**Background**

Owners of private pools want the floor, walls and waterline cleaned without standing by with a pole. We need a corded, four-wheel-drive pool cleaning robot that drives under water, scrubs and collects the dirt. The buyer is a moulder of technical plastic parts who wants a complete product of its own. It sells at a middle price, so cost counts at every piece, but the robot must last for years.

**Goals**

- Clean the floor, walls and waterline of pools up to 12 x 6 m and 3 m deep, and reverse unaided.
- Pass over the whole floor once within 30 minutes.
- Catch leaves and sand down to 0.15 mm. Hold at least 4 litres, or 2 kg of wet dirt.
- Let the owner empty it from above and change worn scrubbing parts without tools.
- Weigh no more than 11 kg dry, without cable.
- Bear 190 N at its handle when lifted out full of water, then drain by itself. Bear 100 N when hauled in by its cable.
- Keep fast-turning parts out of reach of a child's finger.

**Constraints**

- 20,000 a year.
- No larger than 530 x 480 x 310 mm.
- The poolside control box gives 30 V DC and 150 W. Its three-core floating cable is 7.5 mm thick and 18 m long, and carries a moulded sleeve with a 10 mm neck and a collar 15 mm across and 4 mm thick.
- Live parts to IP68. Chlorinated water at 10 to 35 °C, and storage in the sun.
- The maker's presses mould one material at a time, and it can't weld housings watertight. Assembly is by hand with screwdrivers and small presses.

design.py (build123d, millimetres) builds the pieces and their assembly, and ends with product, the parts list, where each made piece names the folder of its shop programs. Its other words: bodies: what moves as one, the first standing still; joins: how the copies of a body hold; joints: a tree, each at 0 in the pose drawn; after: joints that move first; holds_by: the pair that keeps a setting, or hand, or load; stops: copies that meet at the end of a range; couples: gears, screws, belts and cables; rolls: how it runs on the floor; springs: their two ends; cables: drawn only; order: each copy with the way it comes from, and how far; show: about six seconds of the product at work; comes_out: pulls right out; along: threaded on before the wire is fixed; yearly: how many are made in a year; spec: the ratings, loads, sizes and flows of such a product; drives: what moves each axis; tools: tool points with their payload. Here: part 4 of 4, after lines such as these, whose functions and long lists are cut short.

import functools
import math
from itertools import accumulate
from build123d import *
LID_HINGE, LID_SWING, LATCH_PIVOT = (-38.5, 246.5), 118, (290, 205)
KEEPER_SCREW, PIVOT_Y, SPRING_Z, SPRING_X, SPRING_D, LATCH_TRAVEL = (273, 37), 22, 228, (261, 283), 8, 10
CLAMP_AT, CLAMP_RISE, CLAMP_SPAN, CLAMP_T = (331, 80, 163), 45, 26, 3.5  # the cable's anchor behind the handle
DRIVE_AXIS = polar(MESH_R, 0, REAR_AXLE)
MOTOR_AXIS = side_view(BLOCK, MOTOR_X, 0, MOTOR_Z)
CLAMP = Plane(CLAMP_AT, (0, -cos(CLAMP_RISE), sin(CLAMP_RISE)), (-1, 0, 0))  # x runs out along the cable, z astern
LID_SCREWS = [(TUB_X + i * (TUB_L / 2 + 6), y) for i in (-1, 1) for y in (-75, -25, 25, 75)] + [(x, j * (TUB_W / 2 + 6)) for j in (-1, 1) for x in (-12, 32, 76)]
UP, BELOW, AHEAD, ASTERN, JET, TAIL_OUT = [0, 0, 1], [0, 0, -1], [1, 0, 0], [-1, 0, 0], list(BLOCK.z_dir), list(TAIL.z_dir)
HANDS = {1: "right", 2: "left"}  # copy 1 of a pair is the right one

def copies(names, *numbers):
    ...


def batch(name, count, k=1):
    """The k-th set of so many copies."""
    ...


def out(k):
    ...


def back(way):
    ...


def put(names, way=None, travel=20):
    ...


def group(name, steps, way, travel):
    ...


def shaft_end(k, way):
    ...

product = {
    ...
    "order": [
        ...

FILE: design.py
        *group("motor block", [
            put(["Motor tub-1"]),
            *[step for k in HANDS for step in ({"put": copies("Gear motor, Gear motor shaft", k), "path": [[0, -29 * out(k)[1], 0], [60 * v for v in JET]]}, put(batch("Gear motor screw", 4, k) + batch("Gear motor O-ring", 4, k), out(k)), put(copies("Shaft seal", k), out(k), 30))],
            *group("board", [put(["Control board-1"]), put(["Supply socket-1", "Pump socket-1"] + batch("Motor socket", 2), JET)], JET, 60), put(batch("Board screw", 4), JET), put(batch("Motor plug", 2), JET),  # the board comes with its sockets soldered on
            put(["Desiccant-1", "Gasket-1"], JET, 60),
            {"group": "motor lid", "steps": [put(["Motor lid-1"]), put(copies("Pump motor, Pump motor shaft"), back(JET), 90), put(batch("Pump motor screw", 4) + batch("Pump motor O-ring", 4), JET), put(["Shaft seal-3"], JET, 40),
                                          put(copies("Gland body, Gland seal, Gland dome nut"), JET), put(["Gland locknut-1"], back(JET))]},
            put(["Supply plug-1", "Pump plug-1"], JET), put(["@motor lid"], JET, 60),  # the lid's leads are plugged in while it lies beside the tub
            put(batch("Tub screw", len(LID_SCREWS)), back(JET)),
            *[step for k in HANDS for step in (put(copies("Spur gear", k + 2), out(k)), *shaft_end(k + 8, out(k)))],
            put(["Propeller-1"], JET, 25), *shaft_end(11, JET),
        ], [MOTOR_AXIS[0] - DRIVE_AXIS[0], 0, MOTOR_AXIS[1] - DRIVE_AXIS[1]], 210),
        *[put(batch("Block screw", 2, k), out(k)) for k in HANDS],
        put(["Suction plate-1"], UP, 50), put(batch("Plate screw", 4), UP),
        *group("tail", [put(["Tail panel-1"]), put(batch("Roller bracket", 2), TAIL_OUT), put(batch("Bracket screw", 4), TAIL_OUT), put(batch("Roller", 2), TAIL_OUT, 25), *[put(copies("Roller pin", k), out(k), 30) for k in HANDS]], TAIL_OUT, 30),
        *[step for k, hand in HANDS.items() for step in (
            put(batch("Tail screw", 2, k), out(k)), put(copies("Idler shaft", k) + copies("Axle", k, k + 2), out(k), 25), put(copies("Pulley", k), out(k), 45), put(copies("Belt", k), out(k), 45), put(copies("Pulley", k + 2), out(k), 45),
            put(copies("Jockey roller", k), out(k), 25), put(copies("Jockey eccentric", k), out(k), 25), put(copies("Jockey screw", k), out(k)),
            *group(f"{hand} brush", [put(copies("Brush shaft", k)), *[s for n in (2 * k - 1, 2 * k) for s in (put(copies("Brush core", n), out(k), 175), put(copies("Brush blades", n), out(k), 70))], put(copies("Brush end disc", k), out(k), 45)], out(k), 160),
            *group(f"{hand} cover", [put([f"{hand.title()} belt cover-1"]), put(copies("Pinion bush", k, k + 2, k + 4), back(out(k)))], out(k), 80), put(batch("Cover screw", 5, k), out(k)),
            put(copies("Side float", k), out(k), 30), put([f"{hand.title()} side panel-1"], out(k), 80), put(batch("Panel screw", 2, k), out(k)), put(batch("Lug screw", 2, k), UP))],
        put(["Top float-1"], UP, 30), put(["Flow guide-1"], JET, 70), put(batch("Guide screw", 4), TAIL_OUT),
        *group("nose", [put(["Nose-1"]), put(["Grip-1"], AHEAD), put(["Handle liner-1"], ASTERN), put(batch("Grip screw", 2), ASTERN),
                        put(["Cable sleeve-1"], ASTERN), put(["Cable clamp-1"], ASTERN), put(batch("Clamp screw", 2), ASTERN)], AHEAD, 130),
        *[step for k in HANDS for step in (put(batch("Nose screw", 2, k), out(k)), put(copies("Pinion", k, k + 2, k + 4), out(k), 35), put(copies("Shaft washer", k, k + 2, k + 4), out(k)), put(copies("Shaft screw", k, k + 2, k + 4), out(k)))],
        *[step for n in range(1, 5) for step in (
            *group(f"wheel {n}", [put(copies("Wheel", n)), put(copies("Wheel bush", 2 * n - 1), back(out(n))), put(copies("Wheel bush", 2 * n), out(n)), put(copies("Tyre", n), back(out(n)), 45),
                                  put(copies("Wheel float", n), back(out(n)), 35), put(copies("Ring gear", n), back(out(n)), 25), put(batch("Ring screw", 3, n), back(out(n)))], out(n), 45),
            put(copies("Axle washer", n), out(n)), put(copies("Axle screw", n), out(n)), put(copies("Hub cap", n), out(n)))],
        *group("canister", [put(["Canister-1"]), put(["Filter mesh-1"], UP, 180), put(["Inlet flap-1"], UP, 170), put(batch("Inlet screw", 3), UP),
                            *group("canister top", [put(["Canister top-1"]), put(["Canister handle-1"], UP), put(batch("Handle screw", 2), BELOW)], UP, 40)], UP, 210),
        {"group": "lid", "steps": [put(["Lid-1"]), {"group": "button", "steps": [put(["Latch button-1"]), put(["Latch spring-1"], ASTERN, 25)]}, {"put": ["@button"], "path": [[-3.8, 0, 0], [0, 0, -70]]},
                                   {"put": ["Latch keeper-1"], "path": [[-5, 0, 0], [0, 0, -40]]}, put(batch("Keeper screw", 2), BELOW)]},
        {"put": ["@lid"], "path": [[4, 0, 0], [0, 0, 110]]},
        *[put(copies("Hinge pin", k), back(out(k)), 32) for k in HANDS],
    ],
    "show": [
        {"move": {"roll": 400, "pump": 3600}, "seconds": 2.5, "steady": True}, {"move": {"roll": 0, "pump": 7200}, "seconds": 2, "steady": True},
        {"move": {"latch": LATCH_TRAVEL}, "seconds": 0.3}, {"move": {"lid": LID_SWING}, "seconds": 1}, {"move": {"canister": 200}, "seconds": 1},
    ],
    "spec": {"size": [480, 430, 276], "grams": 9500, "volts": 30, "watts": 150, "ip": 68,  # only the motor block is sealed: the hull floods
             "loads": [{"on": "Nose-1", "newtons": 190, "way": AHEAD, "at": [365, 0, 163]},  # lifted out by its handle, full of water
                       {"on": "Nose-1", "newtons": 100, "way": list(CLAMP.x_dir), "at": [CLAMP_AT[0] + 6, *CLAMP_AT[1:]]}]},  # hauled in by its cable
}
